I'd like us to build a six-string solid-body electric guitar for working players: cover bands, teachers, people who take one instrument to a job and need it to do everything. They want at least seven different sounds, from thin and bright to thick and loud, with no battery to go flat and no hum in the loud ones. They also want to dip the pitch by hand: every string down at least three semitones, and back within 5 cents when they let go. It has to take the arm we already stock, which has a 5.5 mm shank with an M5 tip and reaches 150 mm. Reckon on 60 N at its end from a heavy hand.

Scale is 648 mm with 22 frets, because that's what these players' fingers know. It takes ordinary string sets, 0.25 to 1.17 mm, which pull about 460 N in all, and a 6.35 mm plug. Strings should sit no more than 2 mm above the twelfth fret, and stay there through damp halls and dry winters. People stand with it for three hours, so 4.3 kg at most, and someone jumping about puts 120 N on one strap end. It must go into our 1,150 x 400 mm case. Dealers do our repairs with hand tools and a soldering iron, so whatever breaks or wears should come off without hurting the paint.

We'd make 400 a year. Shops pay us about €900, so parts and labour have to stay under €500. We're an ordinary instrument factory: woodworking, metalworking and paint under one roof, a bench for electrical work, the usual subcontractors for casting, moulding, sheet work, heat treatment, grinding, plating and springs, and the parts catalogues.

## Design

**What the strings and the hand ask**

The strings pull 460 N for years on end. They bow the neck, try to lever it out of the body and tip any bridge that can move.

The thinnest string sets the bridge's travel. At pitch it carries about 71 N, which stretches 0.25 mm steel wire by 0.7 %, or 5.9 mm over the 840 mm from anchorage to tuner. Three semitones down means 0.71 of the tension, so the saddle must move at least 0.29 x 5.9 = 1.7 mm toward the nut. Thicker strings stretch less and drop further.

**A neck that comes off, from a flat board**

A glued neck is stiff, but a dealer cannot change it without spoiling paint. I screw it into an 18 mm deep pocket with four 4.2 x 45 screws, 26 x 40 mm apart. The strings pass 31 mm above the pocket's floor, so they lever with 460 x 31 = 14 N·m. Taken about the heel's end, that puts about 110 N on each of the two outer screws. A steel plate keeps their heads out of the soft wood.

A tilted headstock would press the strings into the nut, but 13 degrees over 178 mm adds 40 mm to the blank. A flat head, set 7.5 mm below the fingerboard's glue line, comes out of maple 21.5 mm thick.

Three tuners a side would shorten the head by three pitches, 71 mm, but bend the strings sideways at the nut, where friction spoils the return to pitch. The case has the length, so six stand in line and each string runs on nearly straight. They are bought locking tuners, 18:1, with posts in three heights, lowest for the treble strings, so no string retainer adds friction. The nut is a self-lubricating filled PPS.

**Holding the action through the seasons**

The strings lie 1.7 mm above the board at the nut and 4.6 at the saddles. Halfway that is 3.1 mm, less 1.4 mm of fret: 1.7 mm. Each saddle has two height screws and a length screw.

Maple moves with humidity, so a 5 mm steel rod runs under the fingerboard, 5.5 mm lower in the middle than at its ends. Tightening it straightens it and lifts the neck's middle against the strings. A 4 mm key reaches its nut from the headstock. The nut's wall is only 1.25 mm round the thread, so it is 42CrMo4.

A way just wide enough for the key would bury the 7.5 mm nut under the glued fingerboard. The way is 8.5 mm wide and runs on 0.75 mm deep into the head's face, so the nut, once unscrewed, slides out there. Under the string nut this leaves 9 mm of maple below the way. Without the fingerboard's help, the strings bend that section with 460 x 15.5 = 7,100 N·mm. Its back lies 9.5 mm from its centre and its second moment is about 10,700 mm⁴, so that is 6 MPa, and maple breaks at about 100.

**A bridge that rocks and returns**

The bridge could turn on a hinge pin or on knife edges. With 580 N on the pivots and friction of 0.15, a 4 mm pin resists with 174 N·mm. An edge of 0.25 mm radius resists with 22. I take the edges. They are 60 degrees wide and sit in 90 degree grooves in two posts, which leaves 15 degrees of tilt each way.

The strings pull about 10 mm above the edges. Springs just under the plate would have to match their force. A steel block reaching 35.5 mm below the body's face lets them pull 40 mm below the edges, so three springs of about 39 N balance 460 N.

The bridge tilts 12 degrees forward until the block meets the cavity's wall. This moves the saddles about 2.2 mm, roughly four semitones on the thinnest string. Backward it tilts 4.9 degrees, until the plate's tail lands on the body. There the strings rise to an estimated 600 N and the springs fall to about 80, so each post takes 340 N. At its 4.7 mm relief, 4.75 mm below the edge, that bends it with 160 MPa, modest for case-hardening steel.

The arm brings 60 x 150 = 9,000 N·mm. Its shank is guided in a socket on the plate and again deep in the block, about 30 mm apart, so each guide takes 300 N. The M5 tip only holds it in. An acetal sleeve, pinched by a set screw, keeps the arm where it is left.

A pressed-in socket would lock that sleeve in the block. This one screws in by an M8 x 0.75 stem. A 10 mm spanner takes it out once the thinnest string's saddle is off, and the 7.1 mm sleeve follows through the thread. At the thread the stem is 7.1 mm outside and 5.6 inside, and 300 x 6 = 1,800 N·mm bends it with 85 MPa. That leaves out the thread's notch and years of repeated pulls, so the stem's fatigue life must be worked out before release.

**Nine sounds without a battery**

Three single coils would give the thin sounds, but the loud ones would hum. Two humbuckers with a single coil between them, on a five-way selector, give five sounds. A slide switch for each humbucker cuts it to one coil, which adds four. Aluminium foil under the pickguard screens the cavities from the front.

The neck pickup hangs 1.3 mm lower than the bridge one. Without that, the lowest string stopped at the last fret would clear its pole screw by only 0.8 mm; now it clears by 2.1.

**A body round the cavities**

The block's depth sets the body's 43 mm. Pickup cavities of 20 mm from the face and a spring cavity of 18 mm from the back leave a 5 mm web between them.

The body holds about 4 litres of wood. In ash or maple at 700 kg/m³ that is 2.8 kg and the guitar reaches 4.5 kg. Pine at 500 makes it 2 kg and is cheaper. It dents more easily, so bushings, plates and felts spread the loads. The edges are rounded to 8 mm, the face slopes off under the forearm and the back is hollowed at the ribs.

**What 400 a year pays for**

- **Wood and sheet plastic:** routed. Inside corners take the cutter's radius. The rosewood fingerboard's slots are sawn 0.6 mm wide for standard fret wire.
- **Sheet metal:** laser cut, then bent where needed. Holes close to a tight bend are drilled afterwards. The bridge plate's edges are milled, case hardened and ground.
- **Round metal:** posts, bushings, arm socket and strap buttons are turned from bar.
- **Moulded plastic:** a mould costs €4,000 or more, so at least €10 a guitar in the first year for each shape. Bobbins, pickup cover, knobs and selector tip are catalogue parts, and the pickups are laid out round their 51 mm pole spread.
- **Also bought:** tuners, switches, potentiometers, jack, magnets, fret wire, strings and screws. We wind the coils ourselves.

**Order of assembly**

1. Rod, filler strip and fingerboard go into the neck, then dots, frets, nut and tuners.
2. Bushings, strap buttons, spring claw and jack go into the body.
3. Pickups and controls are hung on the pickguard, which is wired and screwed down.
4. The neck follows, because the fingerboard overhangs the pickguard by 7.5 mm.
5. Posts, the assembled bridge and its springs go in, then strings and rear cover.

**Check against the brief**

- **Seven sounds, no battery:** met, nine.
- **No hum in the loud sounds:** to be tested. Every setting with the single coil or a split humbucker will hum.
- **Three semitones down:** met, about four on the worst string by calculation.
- **Back within 5 cents:** to be tested.
- **Stock arm:** met, 5.6 mm guides and an M5 thread. The 60 N load is to be tested. It bends the arm's own 5.5 mm shank with about 550 MPa, so the yield strength of the stocked arm's steel must be confirmed first.
- **Scale and frets:** met, 647.7 mm and 22.
- **String sets and plug:** met. The nut's slots are 0.4 to 1.25 mm wide for strings of 0.25 to 1.17, and the jack is made for a 6.35 mm plug.
- **Action under 2 mm:** met, 1.7 mm on all six strings. Holding it through the seasons is to be tested.
- **Mass:** met, 3.7 kg of the 4.3 allowed.
- **Strap load:** to be tested. Pulled straight out, 120 N over 17 mm of 3.5 mm screw is only 0.64 MPa in the wood, but a sideways pull also bends the screw.
- **Case:** met, about 1,010 x 335 mm in 1,150 x 400.
- **Repairs with hand tools:** missed in part. Neck, bridge and electrics unscrew, the rod's nut comes out at the head, and the arm's socket unscrews and frees its sleeve. But the frets and the string nut are glued in, and the posts' bushings are held by press fits. Changing the selector means taking off neck and pickguard. The frets are sealed with thin cyanoacrylate, which a soldering iron softens, and the string nut is held by a single spot of it, which a light tap breaks. Dealers get a puller for the bushings: with the pickguard off, an M6 screw draws each one up into a cup that stands on felt. Before release both glue joints must be tried in damp and dry air, and the puller on painted pine. The puller isn't in the model.
- **Cost:** not costed. Parts and labour have yet to be added up against the €500. Pine, the flat head and the catalogue plastics serve it.

Three weak spots stay open. The neck pickup's poles sit about 5 mm under the inner open strings, which is far. If it sounds weak beside the bridge one, its coils need more turns. The first string bends only 4 degrees over the nut, so a hard bend may shift it in its slot. If trial bends do, it needs a retainer after all. The single coil's screw holes leave 1.8 mm of pickguard beside its window, though each bears only a light spring and a resting thumb. Should that strip crack under a pressed thumb, the pickguard needs a tougher plastic, because the bought cover fixes where the holes are.

design.py (build123d, millimetres) builds the pieces and their assembly, and ends with product, the parts list, where each made piece names the folder of its shop programs. Its other words: bodies: what moves as one, the first standing still; joins: how the copies of a body hold; joints: a tree, each at 0 in the pose drawn; holds_by: the pair that keeps a setting, or hand, or load; stops: copies that meet at the end of a range; couples: gears, screws, belts and cables; springs: their two ends; cables: drawn only; order: each copy with the way it comes from, and how far; show: about six seconds of the product at work; stands: false if it is held, hung or bolted down; in_place: wound, tied or threaded where it sits; yearly: how many are made in a year; spec: the ratings, loads, sizes and flows of such a product. Part 1 of 3:

FILE: design.py
"""Offset-body electric guitar: bolt-on neck, two humbuckers and a single coil, two-post tremolo.

Pieces are drawn in the guitar's frame: X toward the treble side, Y toward the head, Z out of the body's face,
with the origin under the first string's saddle line."""
from functools import cache
from math import asin, atan, cos, degrees, hypot, radians, sin, sqrt, tan

from build123d import *


POSE = Pos(0, 0, 186.6) * Rot(90, 0, 0)
UP, DOWN = (Align.CENTER, Align.CENTER, Align.MIN), (Align.CENTER, Align.CENTER, Align.MAX)
CUT, UPRIGHT = Mode.SUBTRACT, Rot(90, 0, 0)

# Strings
SCALE, FRETS, SET_BACK = 647.7, 22, 1  # the first string's saddle stands back from the scale's end
NUT_Y = SCALE + SET_BACK
GAUGES = [1.17, 0.91, 0.66, 0.43, 0.33, 0.25]
BRIDGE_PITCH, NUT_PITCH = 10.5, 7
STRING_X = [(i - 2.5) * BRIDGE_PITCH for i in range(6)]
SADDLE_Y = [-3.5, -2, 0, -2, -2, 0]  # intonation
NUT_ACTION, SADDLE_ACTION = 1.7, 4.6  # strings above the fingerboard

# Body
BODY_T, EDGE_R = 43, 8
JACK_CENTRE, JACK_R, JACK_FROM, JACK_SPAN = (100, -103.5), 71, -59, 44  # the arc of the lower bout that carries the jack
BODY_OUTLINE = [(170, -98), (160.5, -67.5), (129, -12.5), (114.5, 26), (120, 65), (137, 118.5), (137.5, 159.5), (126.5, 183.5),
                (109.5, 193), (82.5, 188.5), (55, 183.5), (38, 191.5), (29, 207), (26.5, 230), (26, 247), (21.5, 259), (9, 264),
                (-8, 264), (-19, 261.5), (-27, 254.5), (-36, 245.5), (-50.5, 242.5), (-71, 253), (-99.5, 283.5), (-118, 295),
                (-131, 291), (-141, 276.5), (-143, 246), (-127, 190.5), (-110.5, 135), (-113, 91.5), (-136.5, 41), (-160.5, -12.5),
                (-165, -55), (-152, -94), (-123, -128.5), (-78, -155), (-17.5, -173.5), (48.5, -182), (102.5, -179)]
ARM_AT, ARM_ANGLE, ARM_R = (-143, 30), 31, 200  # the forearm contour falls away from this line
BELLY_AT, BELLY_REACH, BELLY_R = (-200, 115), 146, 100
POCKET_DEPTH, POCKET_PLAY = 18, 0.1
PICKUP_ROUT, SINGLE_ROUT_W, ROUT_DEPTH, ROUT_R = (90, 41), 38, 20, 6
CONTROL_ROUT = [(60, 27), (92, 27), (115, -46), (133, -54), (144, -73), (128, -88), (112, -77), (90, -50), (84, -27), (60, 2)]
CONTROL_DEPTH, CHANNEL_W, CHANNEL_DEPTH = 36, 12, 16
CHANNELS = [((20, 150), (20, 46)), ((36, 40), (70, 14)), ((-72, 178), (-36, 157))]  # for the wires
SLIDE_ROUT = (16, 50)
SLOT_X, SLOT_Y, SLOT_R, LEDGE = (-33, 45), (-19.5, -4), 5.2, 5  # the block's slot through the face; the plate's tail lands behind it
SLOT_BOSS, SWING_ROOM = (20, -26), 1.5  # the corner of the slot for the arm's boss; room before the block at full pull
SPRING_ROUT_W, SPRING_ROUT_END, SPRING_ROUT_DEPTH = 58, 100, 18
GROUND_HOLE, GROUND_D = (10.5, 58), 4
JACK_ANGLE, JACK_BORE, JACK_DEPTH, JACK_WIRE_D, JACK_WIRE_ANGLE, JACK_WIRE_DEPTH = -35, 22.2, 32, 8, 115, 78
BUTTONS_NEAR = [(-121, 296), (6.5, -177)]
SCREW_D, SCREW_L, SCREW_PILOT, SCREW_HOLE = 3, 12, 2.1, 3.4  # pickguard, cover and jack plate screws
BIG_D, BIG_L, BIG_PILOT, BIG_HOLE = 4.2, 45, 3, 5  # neck and claw screws
STRAP_D, STRAP_L, STRAP_PILOT, STRAP_HOLE, STRAP_DEPTH = 3.5, 25, 2.5, 4, 20

# Neck
NUT_W, HEEL_W, HEEL_Y, HEEL_R = 41.9, 56, 184, 6
BOARD_R, BOARD_T, BOARD_TOP, BOARD_Y, BOARD_END_R = 406, 6, 9.5, (176.5, 660), 2
GLUE_Z = BOARD_TOP - BOARD_T
DEPTH_1, DEPTH_12 = 21.3, 23.4  # at the first and twelfth frets
SOFT_V = [(1.01, 0), (0.9, 0.33), (0.6, 0.73), (0.25, 0.955)]  # the back, as parts of half width and depth
HEEL_BLEND, HEAD_BLEND = (305, 255), (628, 680)
HEAD_T, SCOOP_Y, SCOOP_R = 14, 678, 25
HEAD_Z = HEAD_T - POCKET_DEPTH  # the head's back is level with the heel's
HEAD_ROOT = [(-22.5, 662), (-27, 666), (-34.5, 672)]
HEAD_TIP = [(4, 800), (7, 810), (12.5, 819.5), (20, 825), (29.5, 826.5), (38.5, 824), (46.5, 818), (52.5, 809)]
HEAD_WAIST = [(50.5, 801), (46, 789), (42.5, 775), (42, 762), (43.5, 745), (46, 724), (47, 709), (47, 698)]
HEAD_THROAT = [(40, 693.5), (32, 686), (26, 676.5), (22.3, 665)]
CARVE = [(41, 830), (36, 812), (34, 790), (35, 770), (39.5, 747), (48.5, 716)]  # the step along the treble edge
CARVE_DEPTH, CARVE_R = 2.5, 3
NECK_SCREWS = [(x, y) for x in (-13, 13) for y in (203, 243)]
NECK_PLATE, NECK_PLATE_T, NECK_PLATE_Y, NECK_PILOT_DEPTH = (38, 53, 4), 2.5, 223, 18
FRET_W, FRET_H, TANG_H, FRET_BEVEL = 2.8, 1.4, 1.7, 30
FRET_SLOT_W, FRET_SLOT_DEPTH = 0.6, 2  # the standard sawn slot for a 0.5 tang that is 0.9 over its barbs
TANG_W = FRET_SLOT_W + 0.04  # the barbs bite 0.15 into each wall; the tang is drawn plain and just tight
DOT_FRETS, DOT_D, DOT_T, DOT_PAIR = (3, 5, 7, 9, 15, 17, 19, 21), 6.35, 2, 25
SIDE_DOT_D, SIDE_DOT_L, SIDE_DOT_Z, SIDE_DOT_PAIR, GLUE_GAP = 2, 3, GLUE_Z + 2.5, 6, 0.05
NUT_T, NUT_FLOOR, NUT_CROWN = 4, 6.5, 2.6
NUT_SLOT_W = [1.25, 1, 0.75, 0.5, 0.4, 0.4]  # each string's gauge and some play; upright walls, round roots
NUT_FALL = [9, 6.5, 5.5, 4.5, 4, 3.5]  # a little less than each string falls to its post, so that it bears from the nut's front on

# Truss rod
ROD_D, ROD_Y, ROD_Z, ROD_END, ROD_SAG, ROD_THREAD = 5, (196, 622), -0.5, 22, 5.5, 18
ROD_CHANNEL, ROD_PLAY, FILLER_Y, FILLER_W = 6, 0.1, (250, 568), 5.9
ROD_BLOCK, ROD_BLOCK_T, ROD_BLOCK_DROP, ROD_BLOCK_SLOT, ROD_BLOCK_PLAY, ROD_WASHER_BORE = (12, 10), 5, 1.2, 18, 0.4, 5.2
ROD_NUT_D, ROD_NUT_L, ROD_NUT_Y, ROD_NUT_CHAMFER, ROD_NUT_POCKET = 7.5, 26, 611, 0.3, 8.5
ROD_CORE, ROD_NUT_BORE, ROD_NUT_HEX, ROD_NUT_SOCKET, ROD_NUT_MOUTH = 4.2, 14, 4.1, 6, 5.4  # for a 4 mm hex key
ROD_NUT_WAY = 690  # the nut's pocket runs on level to here, so that a plain key reaches the nut and the nut slides out over the head's face

# Tuners
TUNER_AT, TUNER_PITCH, TUNER_ANGLE, TUNER_HOLE, TUNER_RATIO = (-19.3, 684.8), 23.75, 17, 10, 18
TUNER_POST_D, WORM_AT, TUNER_SCREW_AT = 6, (6.5, -19.5), (8.5, -7)
TUNER_STRING_Z = (7.5, 5.5, 4)  # staggered in pairs, lowest for the treble strings, which have no retainer
TUNER_PILOT, TUNER_PILOT_DEPTH = 1.6, 9
WORM_LEAD, KEY_TURNS = 1.57, [15, 10, 100, 60, 70, 105]

# Tremolo
POST_X, POST_Y, POST_HEAD_D, POST_NECK_D, POST_TOP, POST_HEX = 28.3, 9, 7, 4, 7.5, 2.55
POST_THREAD, POST_SHOULDER, POST_FOOT, POST_SOCKET, POST_PILOT = 6, 1, -15, 2, 2.5
RELIEF_W, RELIEF_DEPTH = 2, 0.65  # behind the post's thread
POSTS = [(s * POST_X, POST_Y) for s in (-1, 1)]
BUSH_D, BUSH_L, BUSH_HOLE, BUSH_CHAMFER = 10, 20, 9.9, 0.4
PLATE_T, PLATE_Z, PLATE_HALF, PLATE_FRONT, PLATE_REAR, PLATE_R = 2.5, 2.5, 35.5, 12, -27, 3
LIP_TOP, LIP_R, LIP_END = 14, 2, 32.5
EAR_X, EAR_Y, RELIEF_Y = 45.5, (-26, -4), -21.5
LIP_Y = PLATE_REAR + PLATE_T + LIP_R  # where the lip's bend starts
EAR_STEP_Y, EAR_STEP = -22, 0.6  # under the ear's tail, so that the plate lands along the lip's bend
NOTCH_D, KNIFE_R, KNIFE_ANGLE, GROOVE_R = 7.2, 0.25, 60, 0.4  # a rounded edge in the rounded root of a square vee
KNIFE_Y, PIVOT_Z = POST_Y - POST_NECK_D / 2, PLATE_Z + PLATE_T / 2
PIVOT_Y, NOTCH_Y = KNIFE_Y - KNIFE_R, KNIFE_Y + NOTCH_D / 2
DIVE = 12  # degrees
TAIL_Y, TAIL_Z = PIVOT_Y - LIP_Y, PLATE_T / 2 + LIP_R  # from the pivot to the centre of the lip's bend
PULL = degrees(atan(TAIL_Z / TAIL_Y) - asin((PLATE_T + LIP_R - PIVOT_Z) / hypot(TAIL_Y, TAIL_Z)))  # until that bend lies on the body
BLOCK_H, BLOCK_X, BLOCK_FRONT, BLOCK_REAR, BLOCK_BOSS, BLOCK_R = 38, (-32, 44), -6, -16.5, -23, 4
BLOCK_FOOT = PLATE_Z - BLOCK_H
STRING_HOLE_Y, STRING_HOLE_D, STRING_MOUTH, BALL_SEAT_D, BALL_SEAT_DEPTH = -10, 2.5, 3.5, 5, 14
BALL_D, BALL_L = 3.8, 2.8
BALL_Z = BLOCK_FOOT + BALL_SEAT_DEPTH - BALL_D / 2
SPRING_X, SPRING_HOLE_Y, SPRING_HOLE_D, SPRING_HOLE_DEPTH = (-21, 0, 21), -9, 2, 8
BLOCK_SCREWS, BLOCK_SCREW_HEAD, BLOCK_TAP = [(x, -13) for x in SPRING_X], 6.8, 9
SOCKET_AT, SOCKET_D, SOCKET_H, SOCKET_MOUTH = (38.5, -16), 11, 4, 6.8
SOCKET_STEM, SOCKET_L, SOCKET_HOLE, SOCKET_SEAT = 8, 7, 8.4, 7.25  # the threaded stem passes the plate and is screwed into the block
SOCKET_PITCH, SOCKET_TAP, SOCKET_HEX = 0.75, 5.5, 10  # for a 10 mm spanner
ARM_D, ARM_BORE, ARM_DEPTH = 5.5, 5.6, 24  # a screw-in arm: its 5.5 shank bears in socket and block, 29 apart
ARM_THREAD, ARM_CORE, ARM_TAP, ARM_CORE_DEPTH = 5, 4.2, 32, 35  # its M5 tip only keeps it in
SLEEVE_D, SLEEVE_L, SLEEVE_FLOOR = 7.1, 10, 14.6  # it passes the socket's thread
TENSION_DEPTH, TENSION_L = 7.5, 3  # an M3 set screw pinches the sleeve on the arm; it is reached with the bridge dived
SADDLE_W, SADDLE_H, SADDLE_NOSE, SADDLE_TAIL, SADDLE_TAIL_H, SADDLE_AXIS = 10.3, 7.5, 3.5, -15.5, 6.5, 3.9
SADDLE_SLOT, SADDLE_SLOT_W, HEIGHT_SCREWS = (-11, -2.5), 3.4, [(s * 2.5, 0.8) for s in (-1, 1)]
SEAT_Z, SEAT_R, SEAT_W, SEAT_FALL = 7.4, 2.5, 3, 15  # the rounded groove that takes the string from the slot over the crown
SADDLE_SPRING = (0.3, 4.6, 5, 11.5)  # wire, outside, coils, free length; the sixth saddle can go 3 further back
# Three of 40 N balance 460 N of string pull. Free and fitted length both leave out the 5 that tang and loop reach into block and claw.
TREM_SPRING, TREM_SPRING_Z = (1.4, 8.5, 30, 59.3), -36
CLAW_T, CLAW_W, CLAW_Z, CLAW_Y, CLAW_HOOK, CLAW_FLANGE, CLAW_FINGER, CLAW_SCREW_X = 2, 52, -27.5, (64, 82), 11.5, 13.5, 4.5, 10.5
CLAW_SCREW_Z, CLAW_TILT = -36.5, 5  # the screws point out of the cavity, so that drill and driver clear the back
COVER, COVER_AT, COVER_T, COVER_SLOT = (100, 152), (6, 36), 2, (64, 12)
COVER_SCREWS = [(COVER_AT[0] + x, COVER_AT[1] + y) for x, y in ((-44, 70), (44, 70), (-44, 0), (44, 0), (-44, -70), (44, -70))]

# Pickguard and controls
GUARD_T, GUARD_BEVEL = 2.5, 1.8
FOIL_T = 0.1  # of that thickness; the foil screens the cavities and earths every switch frame
GUARD_OUTLINE = [(48.5, -0.5), (62, -21), (83.5, -52.5), (112.5, -83), (135, -92.5), (146, -90), (150.5, -83), (146.5, -71.5), (119, -24.5),
                 (101.5, 17), (101, 48.5), (118.5, 99), (126, 140.5), (120.5, 166.5), (110, 178), (98.5, 178.5), (67, 169.5), (43, 173),
                 (30, 184), (5, 214), (-29, 220.5), (-56, 219.5), (-81, 232), (-91, 237), (-98, 234), (-101.5, 226), (-98, 203), (-76, 149),
                 (-64.5, 105), (-67, 58.5), (-68, 24.5), (-60, 10), (-41.5, 2.5), (-10, 2), (25, 3), (40, 3)]
GUARD_SCREWS = [(-93.5, 230.5), (-34, 213.5), (-72, 156), (-60, 70), (-43, 9), (43.5, 9), (78.5, -34), (143, -84.5), (117, -33),
                (94.5, 45), (116, 112.5), (106, 173), (54, 163.5)]
BRIDGE_NOTCH = (75, 14)
POTS, POT_LUGS, POT_HOLE = [(77, 11.5), (126.5, -70)], [-60, 135], 9.8
LOCK_WASHER, JACK_SAG = (12.7, 9.7, 0.55), 0.29  # the jack's washer bridges the plate's hollow
KNOB_D, KNOB_GRIP_D, KNOB_H, KNOB_Z, KNOB_WALL, KNOB_RIBS, SHAFT_D, SPLINES, POT_TURN = 25, 17.5, 13, 3.5, 1.5, 24, 6, 18, 300
SELECTOR_AT, SELECTOR_ANGLE, SELECTOR_SCREWS, SELECTOR_SLOT, SELECTOR_PIVOT, THROW = (101.3, -29.2), 17.4, 41.3, (2, 27), -10, 30
BLADE, BLADE_L, TIP_D, TIP_L, TIP_FROM, TIP_GRIP = (1.2, 4), 32, 7.5, 12, 22.5, 0.08
SLIDES, SLIDE_SCREWS, SLIDE_SLOT, SLIDE_TRAVEL = [(-73, 205.3), (-73, 181.8)], 19, (4.5, 9.5), 4.5
JACK_PLATE, JACK_PLATE_T, JACK_HOLE, JACK_SCREW_ARC = (50, 26), 1.2, 9.8, 16
BUTTON_H, FELT_D, FELT_T = 7, 10, 1
BUTTON_PROFILE = [(6.85, BUTTON_H), (7.25, 6.6), (7.25, 5.7), (3.75, 4.5), (3.75, 1.25), (4.5, 0.5), (4.5, 0)]  # flange, neck and foot

# Pickups
HUMBUCKER_Y, SINGLE_Y, POLE_TOP, POLE_D, HANGER_X = (150, 46), 98, 9.5, 5, 38.5
NECK_DROP = 1.3  # the neck pickup hangs lower, 2 under a string that is stopped at the last fret
POLE_PITCH = 10.2  # one bobbin for neck and bridge
POLE_X = [(i - 2.5) * POLE_PITCH for i in range(6)]
BOBBIN, BOBBIN_H, BOBBIN_FLANGE, BOBBIN_CORE, BOBBIN_Y, TAPE_W = (67, 17.4), 9.5, 1.4, (58.4, 7.4), 8.75, 8
BOBBIN_SCREW_X, BOBBIN_PILOT, BOBBIN_PILOT_DEPTH, POLE_SCREW_HEAD = 2 * POLE_PITCH, 1.7, 6.8, 2.5
START_X, START_D, CABLE_AT, CABLE_HOLE = 30.6, 1.2, (26, -14.2), 2.4  # a winding's start leaves by the lower flange, the screened leads by the base
BAR_L, BAR_T, MAGNET_W, KEEPER_W, SPACER_W = 60, 3, 12, 6, 5
BASE, BASE_T, LEG_W, LEG_X, FOOT_Z, FOOT_X, CLINCH_HOLE = (63, 35, 4), 1.2, 10, 33, -11, 43.5, 4.2
HUMBUCKER_HOLE, SINGLE_HOLE = (69, 37, 8.5), (70.5, 19)
MAGNET_L, FLAT_TOP, FLAT_TOP_T, FLAT_TOP_Z, FLAT_BOTTOM, FLAT_BOTTOM_T = 18, (65, 14), 1.5, 5.8, (85, 23), 5
FLAT_TAB, FLAT_R, MAGNET_TAPE = (15, 16.5), 6, 0.15  # the tab for the eyelets: half width and reach
SHELL, SHELL_TOP, SHELL_WALL, SHELL_EAR = (70, 18), 8.7, 1.2, (85, 10, 1.5)
SLUG_L, SLUG_CHAMFER = BOBBIN_H + BAR_T, 0.5  # a stock pin that stands on the base, beside the magnet
MAGNET_HOLE, MAGNET_SEAT, SLUG_HOLE = 4.94, 2.5, 4.94
EYELETS, EYELET_D, EYELET_BORE, EYELET_RIM, EYELET_HOLE = [(s * POLE_PITCH, -12.5) for s in (-1, 1)], 2.5, 1.9, (4, 0.3), 2.6
WIRE_GROOVE = (1.5, 0.5)  # takes each end of the winding under coil and cover to its eyelet
FLAT_Z = POLE_TOP - MAGNET_L + MAGNET_SEAT
EAR_Z = FLAT_Z + SHELL_EAR[2]
HUMBUCKER_SPRING, SINGLE_SPRING = (0.4, 5, 8, 19), (0.4, 5, 4, 9)


def fret_y(n):
    return SET_BACK + SCALE * 2 ** (-n / 12)


def half_width(y):
    return (NUT_W + (HEEL_W - NUT_W) * (NUT_Y - y) / (NUT_Y - HEEL_Y)) / 2


def board_z(x):
    return BOARD_TOP - BOARD_R + sqrt(BOARD_R**2 - x**2)


def block_foot_y(y, tilt):
    """Where the block's foot at y has swung to at that tilt."""
    return PIVOT_Y + (y - PIVOT_Y) * cos(radians(tilt)) + (BLOCK_FOOT - PIVOT_Z) * sin(radians(tilt))


BETWEEN = {n: (fret_y(n) + fret_y(n - 1)) / 2 for n in (*DOT_FRETS, 12)}
DOTS = [(0, BETWEEN[n]) for n in DOT_FRETS] + [(s * DOT_PAIR / 2, BETWEEN[12]) for s in (-1, 1)]
TAPER = degrees(atan((HEEL_W - NUT_W) / 2 / (NUT_Y - HEEL_Y)))
SIDE_DOTS = [Pos(-half_width(y), y, SIDE_DOT_Z) * Rot(0, 0, -TAPER) * Rot(0, -90, 0)
             for y in [BETWEEN[n] for n in DOT_FRETS] + [BETWEEN[12] + s * SIDE_DOT_PAIR / 2 for s in (-1, 1)]]
TUNERS = [Pos(*TUNER_AT, HEAD_Z) * Rot(0, 0, -TUNER_ANGLE) * Pos(0, i * TUNER_PITCH) for i in range(6)]
TUNER_POSTS = [t * Rot(0, 0, a / TUNER_RATIO) for t, a in zip(TUNERS, KEY_TURNS)]
TUNER_SCREWS = [t * Pos(*TUNER_SCREW_AT, -HEAD_T) * Rot(180, 0, 0) for t in TUNERS]
SADDLES = [Pos(x, y, board_z(x) + SADDLE_ACTION - SEAT_Z) for x, y in zip(STRING_X, SADDLE_Y)]
LIP_HOLES = [(s.position.X, s.position.Z + SADDLE_AXIS) for s in SADDLES]
SWING_Y = (block_foot_y(BLOCK_BOSS, DIVE), block_foot_y(BLOCK_FRONT, -PULL) + SWING_ROOM)  # the cavity's rear wall ends a dive
TENSION = Pos(SOCKET_AT[0], BLOCK_BOSS, -TENSION_DEPTH) * UPRIGHT  # on the block
SELECTOR = Pos(*SELECTOR_AT) * Rot(0, 0, SELECTOR_ANGLE)
LEVER = SELECTOR * Pos(0, 0, SELECTOR_PIVOT) * Rot(THROW, 0, 0)
POT_PLACES = [Pos(*p, -LOCK_WASHER[2]) * Rot(0, 0, a) for p, a in zip(POTS, POT_LUGS)]
HUMBUCKERS = [Pos(0, HUMBUCKER_Y[0], -NECK_DROP) * Rot(0, 0, 180), Pos(0, HUMBUCKER_Y[1])]  # the screw coils face outward
HANGERS = [(s * HANGER_X, y) for y in (*HUMBUCKER_Y, SINGLE_Y) for s in (-1, 1)]
SELECTOR_HOLES = [SELECTOR * Pos(0, s * SELECTOR_SCREWS / 2) for s in (-1, 1)]
SLIDE_HOLES = [(x, y + s * SLIDE_SCREWS / 2) for x, y in SLIDES for s in (-1, 1)]
JACK = Pos(*JACK_CENTRE, -BODY_T / 2) * Rot(0, 0, JACK_ANGLE + 90) * Rot(90, 0, 0) * Pos(0, 0, JACK_R)
JACK_BODY = JACK * Pos(0, 0, -JACK_SAG - LOCK_WASHER[2])
JACK_SCREWS = [Pos(0, 0, -JACK_R) * Rot(0, s * JACK_SCREW_ARC, 0) * Pos(0, 0, JACK_R) for s in (-1, 1)]
JACK_WIRE = Location(Plane(JACK.position, z_dir=-Vector(1, 0).rotate(Axis.Z, JACK_WIRE_ANGLE)))

CLAW_HEADS = Pos(0, CLAW_Y[1] - CLAW_T, CLAW_SCREW_Z)
CLAW = CLAW_HEADS * Rot(CLAW_TILT, 0, 0) * CLAW_HEADS.inverse()
CLAW_SCREWS = [CLAW * CLAW_HEADS * Pos(s * CLAW_SCREW_X, 0) * UPRIGHT for s in (-1, 1)]
CLAW_PILOTS = [place * Pos(0, 0, CLAW_Y[1] - CLAW_T - SPRING_ROUT_END) for place in CLAW_SCREWS]
ROD_BOW = 2 * atan(ROD_SAG / ((ROD_Y[1] - ROD_Y[0]) / 2 - ROD_END))
ROD_R = ROD_SAG / 2 / (1 - cos(ROD_BOW))


# ---------------------------------------------------------------- body

@cache
def body_outline():
    with BuildSketch() as plan:
        with BuildLine():
            arc = CenterArc(JACK_CENTRE, JACK_R, JACK_FROM, JACK_SPAN)
            Spline(arc @ 1, *BODY_OUTLINE, arc @ 0, tangents=(arc % 1, arc % 0), tangent_scalars=(1, 1))
        make_face()
    return plan.face()

@cache
def button_places():
    side = body_outline().edges().sort_by(SortBy.LENGTH)[-1]
    points = [side.closest_points(Vector(p))[0] for p in BUTTONS_NEAR]
    return [Location(Plane(p - (0, 0, BODY_T / 2), z_dir=side.tangent_at(p).rotate(Axis.Z, -90))) for p in points]


def neck_pocket(play=POCKET_PLAY):
    with BuildSketch() as plan:
        Polygon(*[(s * (half_width(y) + play), y) for s, y in ((-1, HEEL_Y), (1, HEEL_Y), (1, 280), (-1, 280))], align=None)
        fillet(plan.vertices().group_by(Axis.Y)[0], HEEL_R)
    return plan.face()


def rounded(corners, radius):
    with BuildSketch() as plan:
        Polygon(*corners, align=None)
        fillet(plan.vertices(), radius)
    return plan.face()


def frame(xs, ys, radius):
    return rounded([(xs[0], ys[0]), (xs[1], ys[0]), (xs[1], ys[1]), (xs[0], ys[1])], radius)


def front_routs():
    """Name, outline and depth of each cavity in the face."""
    pickups = [(y, PICKUP_ROUT[1]) for y in HUMBUCKER_Y] + [(SINGLE_Y, SINGLE_ROUT_W)]
    middle = Vector(*SLIDES[0]).add(SLIDES[1]) / 2
    return [("neck pocket", neck_pocket(), POCKET_DEPTH),
            *[("pickup cavity", Pos(0, y) * RectangleRounded(PICKUP_ROUT[0], w, ROUT_R).face(), ROUT_DEPTH) for y, w in pickups],
            ("control cavity", rounded(CONTROL_ROUT, ROUT_R), CONTROL_DEPTH),
            ("switch cavity", Pos(middle) * RectangleRounded(*SLIDE_ROUT, ROUT_R).face(), ROUT_DEPTH),
            *[("wire channel", SlotCenterPoint((Vector(a) + b) / 2, b, CHANNEL_W).face(), CHANNEL_DEPTH) for a, b in CHANNELS],
            ("block slot", frame(SLOT_X, SLOT_Y, SLOT_R), LEDGE + 1),
            ("slot for the arm's boss", frame((SLOT_BOSS[0], SLOT_X[1]), (SLOT_BOSS[1], SLOT_Y[1]), SLOT_R), LEDGE + 1)]


def back_routs():
    """The same for the back."""
    return [("block cavity", frame(SLOT_X, SWING_Y, SLOT_R), BODY_T - LEDGE),
            ("spring cavity", frame((-SPRING_ROUT_W / 2, SPRING_ROUT_W / 2), (BLOCK_REAR, SPRING_ROUT_END), ROUT_R), SPRING_ROUT_DEPTH)]


def side_holes():
    """Place, diameter and depth of the holes that are drilled in a jig."""
    return [(JACK, JACK_BORE, JACK_DEPTH), (JACK_WIRE, JACK_WIRE_D, JACK_WIRE_DEPTH),
            *[(JACK * p, SCREW_PILOT, SCREW_L + 1) for p in JACK_SCREWS],
            *[(p, STRAP_PILOT, STRAP_DEPTH) for p in button_places()],
            *[(p, BIG_PILOT, BIG_L - 8) for p in CLAW_PILOTS]]


@cache
def carved_slab():
    with BuildPart() as slab:
        extrude(body_outline(), BODY_T, dir=(0, 0, -1))
        with BuildSketch(Pos(*ARM_AT) * Rot(0, 0, ARM_ANGLE) * UPRIGHT):
            with BuildLine():
                fall = JernArc((0, 0), (-1, 0), ARM_R, 28)
                Polyline(fall @ 1, ((fall @ 1).X, 5), (0, 5), fall @ 0)
            make_face()
        extrude(amount=300, both=True, mode=CUT)
        with BuildSketch(Pos(*BELLY_AT, -BODY_T) * UPRIGHT):
            with BuildLine():
                rise = JernArc((BELLY_REACH, 0), (-1, 0), BELLY_R, -40)
                Polyline(rise @ 1, ((rise @ 1).X, -5), (BELLY_REACH, -5), rise @ 0)
            make_face()
        revolve(axis=Axis((*BELLY_AT, 0), (0, 0, 1)), mode=CUT)
        sides = slab.faces().filter_by(lambda f: abs(f.normal_at().Z) < 0.01)
        fillet(sides.edges().filter_by(GeomType.LINE, reverse=True), EDGE_R)
    return slab.part


def make_body():
    slab, front, back, jigged = carved_slab(), front_routs(), back_routs(), side_holes()
    with BuildPart() as body:
        add(slab)
        for _, plan, depth in front:
            extrude(plan, depth, dir=(0, 0, -1), mode=CUT)
        for _, plan, depth in back:
            extrude(Pos(0, 0, -BODY_T) * plan, depth, dir=(0, 0, 1), mode=CUT)
        with Locations(*GUARD_SCREWS), Locations((0, 0)):
            Cylinder(SCREW_PILOT / 2, SCREW_L, align=DOWN, mode=CUT)
        with Locations(*[(*p, -BODY_T) for p in COVER_SCREWS]):
            Cylinder(SCREW_PILOT / 2, SCREW_L, align=UP, mode=CUT)
        with Locations(*POSTS):
            Hole(BUSH_HOLE / 2, BUSH_L)
        with Locations(*NECK_SCREWS):
            Hole(BIG_HOLE / 2)
        with Locations(GROUND_HOLE):
            Hole(GROUND_D / 2)
        for place, d, depth in jigged:
            with Locations(place * Pos(0, 0, 5)):
                Cylinder(d / 2, depth + 5, align=DOWN, mode=CUT)
    return body.part


def make_neck_plate():
    with BuildPart() as plate:
        with BuildSketch():
            RectangleRounded(*NECK_PLATE)
        extrude(amount=-NECK_PLATE_T)
        with Locations(*[(x, y - NECK_PLATE_Y) for x, y in NECK_SCREWS]):
            CounterSinkHole(BIG_HOLE / 2, BIG_D, counter_sink_angle=90)
    return plate.part


def cover_slot():
    return Pos(0, STRING_HOLE_Y) * SlotOverall(*COVER_SLOT).face()


def make_rear_cover():
    slot = cover_slot()
    with BuildPart() as cover:
        with BuildSketch():
            with Locations(COVER_AT):
                RectangleRounded(*COVER, 6)
            add(slot, mode=CUT)
        extrude(amount=-COVER_T)
        with Locations(*[Pos(*p, -COVER_T) * Rot(180, 0, 0) for p in COVER_SCREWS]):
            CounterSinkHole(SCREW_HOLE / 2, SCREW_D, counter_sink_angle=90)
    return cover.part


def make_strap_button():
    with BuildPart() as button:
        with BuildSketch(Plane.XZ):
            Polygon((0, 0), (0, BUTTON_H), *BUTTON_PROFILE, align=None)
        revolve(axis=Axis.Z)
        with Locations((0, 0, BUTTON_H)):
            CounterSinkHole(STRAP_HOLE / 2, STRAP_D, counter_sink_angle=90)
    return button.part


def ring(outer, inner, height):
    with BuildPart() as piece:
        Cylinder(outer / 2, height, align=UP)
        Hole(inner / 2)
    return piece.part


def make_felt():
    return ring(FELT_D, STRAP_HOLE, FELT_T)


def jack_plate_outline():
    with BuildSketch() as plan:
        Ellipse(JACK_PLATE[0] / 2, JACK_PLATE[1] / 2)
    return plan.face()


def make_jack_plate():
    plan = jack_plate_outline()
    with BuildPart() as plate:
        with BuildSketch(Plane.XZ), Locations((0, -JACK_R)):
            Circle(JACK_R + JACK_PLATE_T)
            Circle(JACK_R, mode=CUT)
        extrude(amount=JACK_PLATE[1], both=True)
        extrude(plan, 10, both=True, mode=Mode.INTERSECT)
        Hole(JACK_HOLE / 2, 5)
        with Locations(*JACK_SCREWS):
            Hole(SCREW_HOLE / 2, 5)
    return plate.part


# ---------------------------------------------------------------- neck

def neck_outline():
    root = NUT_Y + NUT_T
    with BuildSketch() as plan:
        with BuildLine():
            sides = Polyline((half_width(root), root), (HEEL_W / 2, HEEL_Y), (-HEEL_W / 2, HEEL_Y), (-half_width(root), root))
            Spline(sides @ 1, *HEAD_ROOT, tangents=(sides % 1, (-1, 1.2)))
            row = Line(HEAD_ROOT[-1], HEAD_TIP[0])
            Spline(*HEAD_TIP, tangents=(row % 1, (1, -2)), tangent_scalars=(1, 1))
            Spline(HEAD_TIP[-1], *HEAD_WAIST)
            Spline(HEAD_WAIST[-1], *HEAD_THROAT, sides @ 0, tangents=((-1, -0.6), sides % 0), tangent_scalars=(1, 1))
        make_face()
        fillet(plan.vertices().group_by(Axis.Y)[0], HEEL_R)
        fillet([plan.vertices().sort_by_distance(p)[0] for p in (HEAD_ROOT[-1], HEAD_TIP[-1], HEAD_WAIST[-1])], 2)
    return plan.face()


def back_waste(y, wider=0.0, deeper=0.0):
    """What is carved away behind the neck at y."""
    depth = DEPTH_1 + (DEPTH_12 - DEPTH_1) * (fret_y(1) - y) / (fret_y(1) - fret_y(12)) - BOARD_T + deeper
    side = [((half_width(y) + wider) * u, GLUE_Z - depth * v) for u, v in SOFT_V]
    with BuildSketch(Plane.XZ.offset(-y)) as section:
        with BuildLine():
            back = Spline(*[(-x, z) for x, z in side], (0, GLUE_Z - depth), *side[::-1])
            Polyline(back @ 1, (back @ 1) + (0, 1), (90, GLUE_Z + 1), (90, -50), (-90, -50), (-90, GLUE_Z + 1), (back @ 0) + (0, 1), back @ 0)
        make_face()
    return section.sketch.face()


def scoop():
    with BuildPart() as waste:
        with BuildSketch(Plane.YZ):
            with Locations((SCOOP_Y, HEAD_Z + SCOOP_R)):
                Circle(SCOOP_R)
            with Locations((SCOOP_Y, HEAD_Z)):
                Rectangle(200, SCOOP_R, align=Align.MIN)
        extrude(amount=70, both=True)
    return waste.part


def carve_outline():
    with BuildSketch() as plan:
        with BuildLine():
            Spline(*CARVE)
            Polyline(CARVE[-1], (75, CARVE[-1][1]), (75, CARVE[0][1]), CARVE[0])
        make_face()
    return plan.face()


def rod_path():
    """The rod's centre line: level at both ends, lowest in the middle."""
    with BuildLine(Plane.YZ) as path:
        step = Line((ROD_Y[0], ROD_Z), (ROD_Y[0] + ROD_END, ROD_Z))
        for turn in (-1, 2, -1):
            step = JernArc(step @ 1, step % 1, ROD_R, turn * degrees(ROD_BOW))
        Line(step @ 1, (ROD_Y[1], ROD_Z))
    return path.wire()


def rod_pockets():
    """Name, outline and floor of each."""
    floor = ROD_Z - ROD_BLOCK_DROP - ROD_BLOCK[1] / 2 - ROD_PLAY
    inset = (ROD_BLOCK_T - ROD_BLOCK_PLAY) / 2  # the play lies on the unloaded side
    seats = [Pos(0, y) * SlotOverall(ROD_BLOCK_SLOT, ROD_BLOCK_T + ROD_BLOCK_PLAY).face() for y in (ROD_Y[0] + inset, ROD_NUT_Y - inset)]
    nut = frame((-ROD_NUT_POCKET / 2, ROD_NUT_POCKET / 2), (ROD_NUT_Y - 4, ROD_NUT_WAY), 2.5)
    return [("anchor's seat", seats[0], floor), ("washer's seat", seats[1], floor), ("room for the nut", nut, ROD_Z - ROD_NUT_POCKET / 2)]


@cache
def carved_neck():
    plan, waste, step = neck_outline(), scoop(), carve_outline()
    steps = [k / 6 for k in range(7)]
    heel = [back_waste(HEEL_BLEND[0] + (HEEL_BLEND[1] - HEEL_BLEND[0]) * t, 16 * t**3, 17 * t**3) for t in steps]
    head = [back_waste(HEAD_BLEND[0] + (HEAD_BLEND[1] - HEAD_BLEND[0]) * t, 50 * t**3, 8 * t**2 + 14 * t**3) for t in steps]
    with BuildPart() as relief:
        extrude(Pos(0, 0, HEAD_Z - CARVE_DEPTH) * step, 10, dir=(0, 0, 1))
        fillet(relief.edges().filter_by(GeomType.BSPLINE).sort_by(Axis.Z)[0], CARVE_R)
    with BuildPart() as neck:
        extrude(Pos(0, 0, GLUE_Z) * plan, GLUE_Z + POCKET_DEPTH, dir=(0, 0, -1))
        for sections in (heel, [heel[0], head[0]], head):
            loft(sections, mode=CUT)
        add(waste, mode=CUT)
        add(relief.part, mode=CUT)
    return neck.part


def make_neck():
    blank, path, pockets = carved_neck(), rod_path(), rod_pockets()
    with BuildPart() as neck:
        add(blank)
        with BuildSketch(Plane.XZ.offset(-ROD_Y[0])), Locations((0, ROD_Z - ROD_D / 2 - ROD_PLAY + 10)):
            SlotOverall(20, ROD_CHANNEL, rotation=90)
        sweep(path=path, mode=CUT)
        for _, plan, floor in pockets:
            extrude(Pos(0, 0, floor) * plan, 15, dir=(0, 0, 1), mode=CUT)
        with Locations(*TUNERS):
            Hole(TUNER_HOLE / 2, 20)
        with Locations(*TUNER_SCREWS):
            Hole(TUNER_PILOT / 2, TUNER_PILOT_DEPTH)
        with Locations(*[(*p, -POCKET_DEPTH) for p in NECK_SCREWS]):
            Cylinder(BIG_PILOT / 2, NECK_PILOT_DEPTH, align=UP, mode=CUT)
    return neck.part


def board_outline():
    with BuildSketch() as plan:
        Polygon(*[(s * half_width(BOARD_Y[k]), BOARD_Y[k]) for s, k in ((-1, 0), (1, 0), (1, 1), (-1, 1))], align=None)
        fillet(plan.vertices().group_by(Axis.Y)[0], BOARD_END_R)
    return plan.face()


def make_fingerboard():
    plan, waste = board_outline(), scoop()
    with BuildPart() as board:
        extrude(Pos(0, 0, GLUE_Z) * plan, BOARD_T + 1, dir=(0, 0, 1))
        with BuildSketch(Plane.XZ), Locations((0, BOARD_TOP - BOARD_R)):
            Circle(BOARD_R, align=None)
        extrude(amount=-700, mode=Mode.INTERSECT)
        add(waste, mode=CUT)
        with BuildSketch(*[Plane.XZ.offset(-fret_y(n) - FRET_SLOT_W / 2) for n in range(1, FRETS + 1)]):
            with Locations((0, BOARD_TOP)):
                Rectangle(80, 10)
            with Locations((0, BOARD_TOP - BOARD_R)):
                Circle(BOARD_R - FRET_SLOT_DEPTH, mode=CUT)
        extrude(amount=FRET_SLOT_W, mode=CUT)
        with Locations((0, NUT_Y + NUT_T / 2, NUT_FLOOR)):
            Box(60, NUT_T, 10, align=UP, mode=CUT)
        with Locations(*[(x, y, board_z(x)) for x, y in DOTS]):
            Hole((DOT_D + GLUE_GAP) / 2, DOT_T)
        with Locations(*SIDE_DOTS):
            Hole((SIDE_DOT_D + GLUE_GAP) / 2, SIDE_DOT_L)
    return board.part


def make_fret(n):
    """Jumbo fret wire, cut to the board's width and bevelled."""
    half, lean = half_width(fret_y(n)), 3 * tan(radians(FRET_BEVEL))
    edge = board_z(half)
    with BuildPart() as fret:
        with BuildSketch(Plane.YZ):
            with BuildLine():
                crown = ThreePointArc((-FRET_W / 2, BOARD_TOP), (0, BOARD_TOP + FRET_H), (FRET_W / 2, BOARD_TOP))
                Line(crown @ 1, crown @ 0)
            make_face()
            with Locations((0, BOARD_TOP - TANG_H / 2)):
                Rectangle(TANG_W, TANG_H)
        axis = Axis((0, 0, BOARD_TOP - BOARD_R), (0, 1, 0))
        revolve(fret.pending_faces[0].rotate(axis, -5), axis, 10)
        with BuildSketch(Plane.XZ):
            Polygon((-half, 0), (half, 0), (half, edge + 0.2), (half - lean, edge + 3.2), (lean - half, edge + 3.2), (-half, edge + 0.2), align=None)
        extrude(fret.pending_faces[-1], FRET_W, both=True, mode=Mode.INTERSECT)
    return fret.part


def rod(d, length):
    with BuildPart() as piece:
        Cylinder(d / 2, length, align=DOWN)
    return piece.part


def make_face_dot():
    return rod(DOT_D, DOT_T)


def make_side_dot():
    return rod(SIDE_DOT_D, SIDE_DOT_L)


NUT_X = [(i - 2.5) * NUT_PITCH for i in range(6)]
NUT_SLOTS = [Pos(x, 0, board_z(x) + NUT_ACTION) * Rot(-fall, 0, 0) for x, fall in zip(NUT_X, NUT_FALL)]  # the root of each, at the nut's front


def nut_outline():
    with BuildSketch() as section:
        with Locations((0, BOARD_TOP + NUT_CROWN - BOARD_R)):
            Circle(BOARD_R)
        with Locations((0, NUT_FLOOR + 5)):
            Rectangle(NUT_W, 10, mode=Mode.INTERSECT)
        fillet(section.vertices().group_by(Axis.Y)[-1], 1.5)
    return section.face()


def make_string_nut():
    outline = nut_outline()
    with BuildPart() as nut:
        with BuildSketch(Plane.XZ):
            add(outline)
        extrude(amount=-NUT_T)
        for root, width in zip(NUT_SLOTS, NUT_SLOT_W):
            with BuildSketch(root * UPRIGHT), Locations((0, 2)):
                SlotOverall(4, width, rotation=90)
            extrude(amount=2 * NUT_T, both=True, mode=CUT)
    return nut.part


def make_truss_rod():
    path = rod_path()
    with BuildPart() as truss:
        with BuildSketch(Plane.XZ.offset(-ROD_Y[0])), Locations((0, ROD_Z)):
            Circle(ROD_D / 2)
        sweep(path=path)
    return truss.part


def filler_outline():
    """Seen from the side: it lies on the rod and under the fingerboard."""
    arcs = [Pos(0, 0, ROD_D / 2) * e for e in rod_path().edges()]
    with BuildSketch() as side:
        with BuildLine():
            add([Plane.YZ.to_local_coords(e) for e in arcs])
            Polyline((ROD_Y[1], ROD_Z + ROD_D / 2), (ROD_Y[1], GLUE_Z), (ROD_Y[0], GLUE_Z), (ROD_Y[0], ROD_Z + ROD_D / 2))
        make_face()
        with Locations((sum(FILLER_Y) / 2, 0)):
            Rectangle(FILLER_Y[1] - FILLER_Y[0], 20, mode=Mode.INTERSECT)
    return side.face()


def make_filler():
    outline = filler_outline()
    with BuildPart() as filler:
        extrude(outline, FILLER_W, dir=(0, 0, 1))
    return filler.part


def rod_block_outline():
    return Pos(0, -ROD_BLOCK_DROP) * RectangleRounded(*ROD_BLOCK, 1).face()

def rod_block(bore):
    outline = rod_block_outline()
    with BuildPart() as block:
        extrude(outline, ROD_BLOCK_T)
        Hole(bore / 2)
    return block.part


def make_rod_anchor():
    return rod_block(ROD_D)


def make_rod_washer():
    return rod_block(ROD_WASHER_BORE)


def make_rod_nut():
    with BuildPart() as nut:
        Cylinder(ROD_NUT_D / 2, ROD_NUT_L, align=UP)
        chamfer(nut.edges().filter_by(GeomType.CIRCLE), ROD_NUT_CHAMFER)
        with Locations((0, 0, ROD_NUT_L)):
            CounterSinkHole(ROD_NUT_HEX / 2, ROD_NUT_MOUTH / 2, counter_sink_angle=90)
        Cylinder(ROD_CORE / 2, ROD_NUT_BORE + 3, align=UP, mode=CUT)
        Cylinder(ROD_D / 2, ROD_NUT_BORE, align=UP, mode=CUT)
        with BuildSketch(Plane.XY.offset(ROD_NUT_L)):
            RegularPolygon(ROD_NUT_HEX / 2, 6, major_radius=False)
        extrude(amount=-ROD_NUT_SOCKET, mode=CUT)
    return nut.part

# ---------------------------------------------------------------- tuners: bought units for a 10 mm hole

def make_tuner_housing():
    with BuildPart() as housing:
        with BuildSketch(Plane.XY.offset(-HEAD_T)):
            Circle(7.5)
        extrude(amount=-10.5)
        with BuildSketch(Plane.XY.offset(-HEAD_T)):
            SlotCenterPoint(Vector(TUNER_SCREW_AT) / 2, TUNER_SCREW_AT, 6)
        extrude(amount=-1.5)
        with Locations(Pos(7, *WORM_AT) * Rot(0, -90, 0)):
            Cylinder(4.5, 16, align=UP)
            with Locations((0, 0, 16)):
                Cone(4.5, 3, 4.5, align=UP)
            with Locations((0, 0, 20.5)):
                Hole(2.55, 18)
        with Locations((0, 0, -HEAD_T)):
            Cylinder(TUNER_HOLE / 2 - 0.1, 10, align=UP)
        with Locations((0, 0, -4)):
            Hole(4, 8)
        Hole(TUNER_POST_D / 2 + 0.03, 30)
        with Locations((0, 0, WORM_AT[1])):
            Cylinder(5.2, 2.7, mode=CUT)
        with Locations(TUNER_SCREW_AT):
            Hole(1.2, 30)
    return housing.part


def make_tuner_post(string_z):
    with BuildPart() as post:
        with BuildSketch(Plane.XZ) as section:
            r = TUNER_POST_D / 2
            Polygon((0, -29), (6.5, -29), (7, -28.5), (7, -25), (r, -25), (r, string_z + 3), (r - 1, string_z + 4), (0, string_z + 4), align=None)
            with Locations((r + 2, string_z)):
                Circle(2.6, mode=CUT)
        revolve(axis=Axis.Z)
        with Locations(Pos(0, 0, string_z) * Rot(0, 90, 0)):
            Hole(0.9, 5)
        with BuildSketch(Plane.XY.offset(WORM_AT[1])):
            Polygon(*[Vector(r, 0).rotate(Axis.Z, k * 360 / TUNER_RATIO + a) for k in range(TUNER_RATIO) for r, a in ((3.9, -7), (4.85, -1.5), (4.85, 1.5), (3.9, 7))], align=None)
        extrude(amount=1.25, both=True)
    return post.part


def make_tuner_key():
    """Worm shaft and button, along -X."""
    with BuildPart() as key:
        with BuildSketch():
            Polygon((-16.5, -5), (-16.5, 5), (-20, 9), (-28, 6.5), (-28, -6.5), (-20, -9), align=None)
        extrude(amount=2.25, both=True)
        fillet(key.edges().filter_by(Axis.Z), 3)
        fillet(key.edges().filter_by(Plane.XY), 1.8)
        with Locations(Rot(0, -90, 0) * Pos(0, 0, 2 * WORM_LEAD)):
            Cylinder(2.5, 15, align=UP)
        section = Plane.YZ.offset(2 * WORM_LEAD) * Pos(-0.5, 0) * Face(Wire.make_circle(1.95))
        add(Solid.extrude_linear_with_rotation(section, (0, 0, 0), (-4 * WORM_LEAD, 0, 0), 4 * 360))
    return key.part


def make_tuner_bush():
    with BuildPart() as bush:
        with BuildSketch():
            RegularPolygon(5, 6, major_radius=False)
        extrude(amount=2)
        Cylinder(4, 11, align=DOWN)
        Hole(TUNER_POST_D / 2 + 0.05)
    return bush.part


# ---------------------------------------------------------------- tremolo

LIP_LINE = [(LIP_Y + 1, PIVOT_Z), (PLATE_REAR + PLATE_T / 2, PIVOT_Z), (PLATE_REAR + PLATE_T / 2, LIP_TOP)]


def plate_outline(rear):
    """The bridge plate in the flat, with the lip reaching back to rear."""
    with BuildSketch() as plan:
        Polygon((-PLATE_HALF, rear), (LIP_END, rear), (LIP_END, RELIEF_Y), (PLATE_HALF, RELIEF_Y), (PLATE_HALF, EAR_Y[0]), (EAR_X, EAR_Y[0]),
                (EAR_X, EAR_Y[1]), (PLATE_HALF, EAR_Y[1]), (PLATE_HALF, PLATE_FRONT), (-PLATE_HALF, PLATE_FRONT), align=None)
        fillet(plan.vertices().filter_by(lambda v: v.X == EAR_X or v.Y == PLATE_FRONT), PLATE_R)
        fillet(plan.vertices().filter_by(lambda v: v.X == PLATE_HALF and v.Y == EAR_Y[1]), 1.25)
    return plan.face()


def bent_strip(points, thickness, radius):
    """The section of sheet that is bent along a centre line."""
    with BuildSketch() as section:
        with BuildLine() as centre:
            FilletPolyline(*points, radius=radius + thickness / 2)
        trace(line_width=thickness)
    return section.sketch


def vee(root, opening, radius, reach):
    """A rounded V as (r, z) about the pivot's height, open away from the axis: a post's groove or a knife edge."""
    apex = root - radius * (1 / sin(radians(opening / 2)) - 1)
    half = (reach - apex) * tan(radians(opening / 2))
    with BuildLine() as line:
        FilletPolyline((reach, PIVOT_Z - half), (apex, PIVOT_Z), (reach, PIVOT_Z + half), radius=radius)
    return line.wire()


def knife_edge():
    return vee(NOTCH_D / 2, KNIFE_ANGLE, KNIFE_R, NOTCH_D / 2 + 2)


def post_groove():
    return vee(POST_NECK_D / 2, 90, GROOVE_R, POST_HEAD_D / 2)


def make_bridge_plate():
    plan, lip, edge = plate_outline(LIP_Y), bent_strip(LIP_LINE, PLATE_T, LIP_R), knife_edge()
    with BuildPart() as notch:
        with BuildSketch(Plane.XZ):
            with BuildLine():
                add(edge)
                Polyline(edge @ 0, (0, (edge @ 0).Y), (0, (edge @ 1).Y), edge @ 1)
            make_face()
        revolve(axis=Axis.Z)
    with BuildPart() as plate:
        extrude(Pos(0, 0, PLATE_Z) * plan, PLATE_T, dir=(0, 0, 1))
        with BuildSketch(Plane.YZ.offset(-PLATE_HALF)):
            add(lip)
        extrude(amount=PLATE_HALF + LIP_END)
        with Locations(*[(x, NOTCH_Y) for x, _ in POSTS]):
            add(notch.part, mode=CUT)
        with Locations((PLATE_HALF, EAR_STEP_Y, PLATE_Z)):
            Box(EAR_X - PLATE_HALF, EAR_STEP_Y - EAR_Y[0], EAR_STEP, align=(Align.MIN, Align.MAX, Align.MIN), mode=CUT)
        with Locations(*[(*p, PLATE_Z + PLATE_T) for p in BLOCK_SCREWS]):
            CounterSinkHole(SCREW_HOLE / 2, BLOCK_SCREW_HEAD / 2, PLATE_T, 90)
        with Locations(*[(x, STRING_HOLE_Y, PLATE_Z + PLATE_T) for x in STRING_X]):
            CounterSinkHole(STRING_HOLE_D / 2, STRING_MOUTH / 2, PLATE_T, 90)
        with Locations(SOCKET_AT):
            Hole(SOCKET_HOLE / 2)
        with Locations(*[Pos(x, PLATE_REAR, z) * Rot(90, 0, 0) for x, z in LIP_HOLES]):
            Hole(SCREW_HOLE / 2, PLATE_T)
    return plate.part


def block_outline():
    with BuildSketch() as plan:
        Polygon((BLOCK_X[0], BLOCK_FRONT), (BLOCK_X[0], BLOCK_REAR), (23, BLOCK_REAR), (31, BLOCK_BOSS), (BLOCK_X[1], BLOCK_BOSS), (BLOCK_X[1], BLOCK_FRONT), align=None)
        fillet(plan.vertices().filter_by(lambda v: v.X in BLOCK_X), BLOCK_R)
        fillet(plan.vertices().filter_by(lambda v: v.X in (23, 31)), 9)
    return plan.face()


def make_block():
    plan = block_outline()
    with BuildPart() as block:
        extrude(plan, BLOCK_H, dir=(0, 0, -1))
        with Locations(*[Pos(x, STRING_HOLE_Y, -BLOCK_H) * Rot(180, 0, 0) for x in STRING_X]):
            CounterBoreHole(STRING_HOLE_D / 2, BALL_SEAT_D / 2, BALL_SEAT_DEPTH)
        with Locations(*[(x, SPRING_HOLE_Y, -BLOCK_H) for x in SPRING_X]):
            Hole(SPRING_HOLE_D / 2, SPRING_HOLE_DEPTH)
        with Locations(*BLOCK_SCREWS):
            Hole(1.5, BLOCK_TAP)
            Hole(1.25, BLOCK_TAP + 2)
        with Locations(SOCKET_AT):
            for d, depth in ((SOCKET_STEM, SOCKET_TAP), (SOCKET_SEAT, SLEEVE_FLOOR), (ARM_BORE, ARM_DEPTH), (ARM_THREAD, ARM_TAP), (ARM_CORE, ARM_CORE_DEPTH)):
                Hole(d / 2, depth)
        with Locations(TENSION):
            Hole(1.5, SOCKET_AT[1] - BLOCK_BOSS)
    return block.part


def make_arm_socket():
    """Guides the arm's shank and keeps the sleeve in; the guitar is drawn with the arm taken out."""
    r, t = SOCKET_D / 2, SOCKET_STEM / 2
    with BuildPart() as socket:
        with BuildSketch(Plane.XZ):
            Polygon((0, -SOCKET_L), (t - 0.4, -SOCKET_L), (t, 0.4 - SOCKET_L), (t, 0), (r, 0), (r, SOCKET_H - 1), (r - 1, SOCKET_H), (0, SOCKET_H), align=None)
        revolve(axis=Axis.Z)
        with BuildSketch():
            RegularPolygon(SOCKET_HEX / 2, 6, major_radius=False)
        extrude(amount=2 * SOCKET_L, both=True, mode=Mode.INTERSECT)
        with Locations((0, 0, SOCKET_H)):
            CounterSinkHole(ARM_BORE / 2, SOCKET_MOUTH / 2, counter_sink_angle=90)
    return socket.part


def make_arm_sleeve():
    return ring(SLEEVE_D, ARM_D, SLEEVE_L)


def make_post():
    head, t, run_out, groove = POST_HEAD_D / 2, POST_THREAD / 2, POST_SHOULDER - RELIEF_W, post_groove()
    with BuildPart() as post:
        with BuildSketch(Plane.XZ):
            Polygon((0, POST_FOOT), (t - 0.6, POST_FOOT), (t, POST_FOOT + 0.6), (t, run_out), (t - RELIEF_DEPTH, run_out), (t - RELIEF_DEPTH, POST_SHOULDER),
                    (head, POST_SHOULDER), (head, POST_TOP - 0.6), (head - 0.6, POST_TOP), (0, POST_TOP), align=None)
            with BuildLine():
                add(groove)
                Line(groove @ 1, groove @ 0)
            make_face(mode=CUT)
        revolve(axis=Axis.Z)
        with BuildSketch(Plane.XY.offset(POST_TOP)):
            RegularPolygon(POST_HEX / 2, 6, major_radius=False)
        extrude(amount=-POST_SOCKET, mode=CUT)
        with Locations((0, 0, POST_TOP)):
            Hole(POST_PILOT / 2, POST_SOCKET + 0.4)
    return post.part


def make_bushing():
    with BuildPart() as bushing:
        Cylinder(BUSH_D / 2, BUSH_L, align=DOWN)
        chamfer(bushing.edges().filter_by(GeomType.CIRCLE), BUSH_CHAMFER)
        Hole(POST_THREAD / 2)
    return bushing.part


def saddle_outline():
    """Seen from the side, with the crown at the origin's top."""
    with BuildSketch() as side:
        Polygon((SADDLE_TAIL, 0), (SADDLE_NOSE, 0), (SADDLE_NOSE, SADDLE_H), (-2, SADDLE_H), (-5, SADDLE_TAIL_H), (SADDLE_TAIL, SADDLE_TAIL_H), align=None)
        fillet(side.vertices().filter_by(lambda v: v.X == SADDLE_NOSE and v.Y > 0), SADDLE_NOSE)
        fillet(side.vertices().filter_by(lambda v: v.X in (-2, -5)), 6)
    return side.face()


def saddle_slot():
    return Pos(0, sum(SADDLE_SLOT) / 2) * SlotOverall(SADDLE_SLOT[1] - SADDLE_SLOT[0], SADDLE_SLOT_W, rotation=90).face()


def seat_path():
    """The centre line of the string's groove: up from the slot, over the crown, and out through the nose."""
    r = SEAT_R + SEAT_W / 2
    with BuildLine(Plane.YZ) as path:
        bend = JernArc((-r, SEAT_Z - SEAT_R), (0, 1), r, -90 - SEAT_FALL)
        Line(bend @ 1, bend @ 1 + (bend % 1) * SADDLE_NOSE)
    return path.wire()


def make_saddle():
    side, slot, path = saddle_outline(), saddle_slot(), seat_path()
    with BuildPart() as saddle:
        with BuildSketch(Plane.YZ):
            add(side)
        extrude(amount=SADDLE_W / 2, both=True)
        extrude(slot, SADDLE_H, mode=CUT)
        with BuildSketch(Plane.XY.offset(SEAT_Z - SEAT_R)), Locations((0, -SEAT_R - SEAT_W / 2)):
            Circle(SEAT_W / 2)
        sweep(path=path, mode=CUT)
        with Locations(*HEIGHT_SCREWS):
            Hole(1.5)
        with Locations(Pos(0, SADDLE_TAIL, SADDLE_AXIS) * Rot(90, 0, 0)):
            Hole(1.5, SADDLE_SLOT[0] - SADDLE_TAIL + 2)
    return saddle.part


CLAW_ROOT = (CLAW_Y[0] + 6, CLAW_Z - CLAW_T / 2)
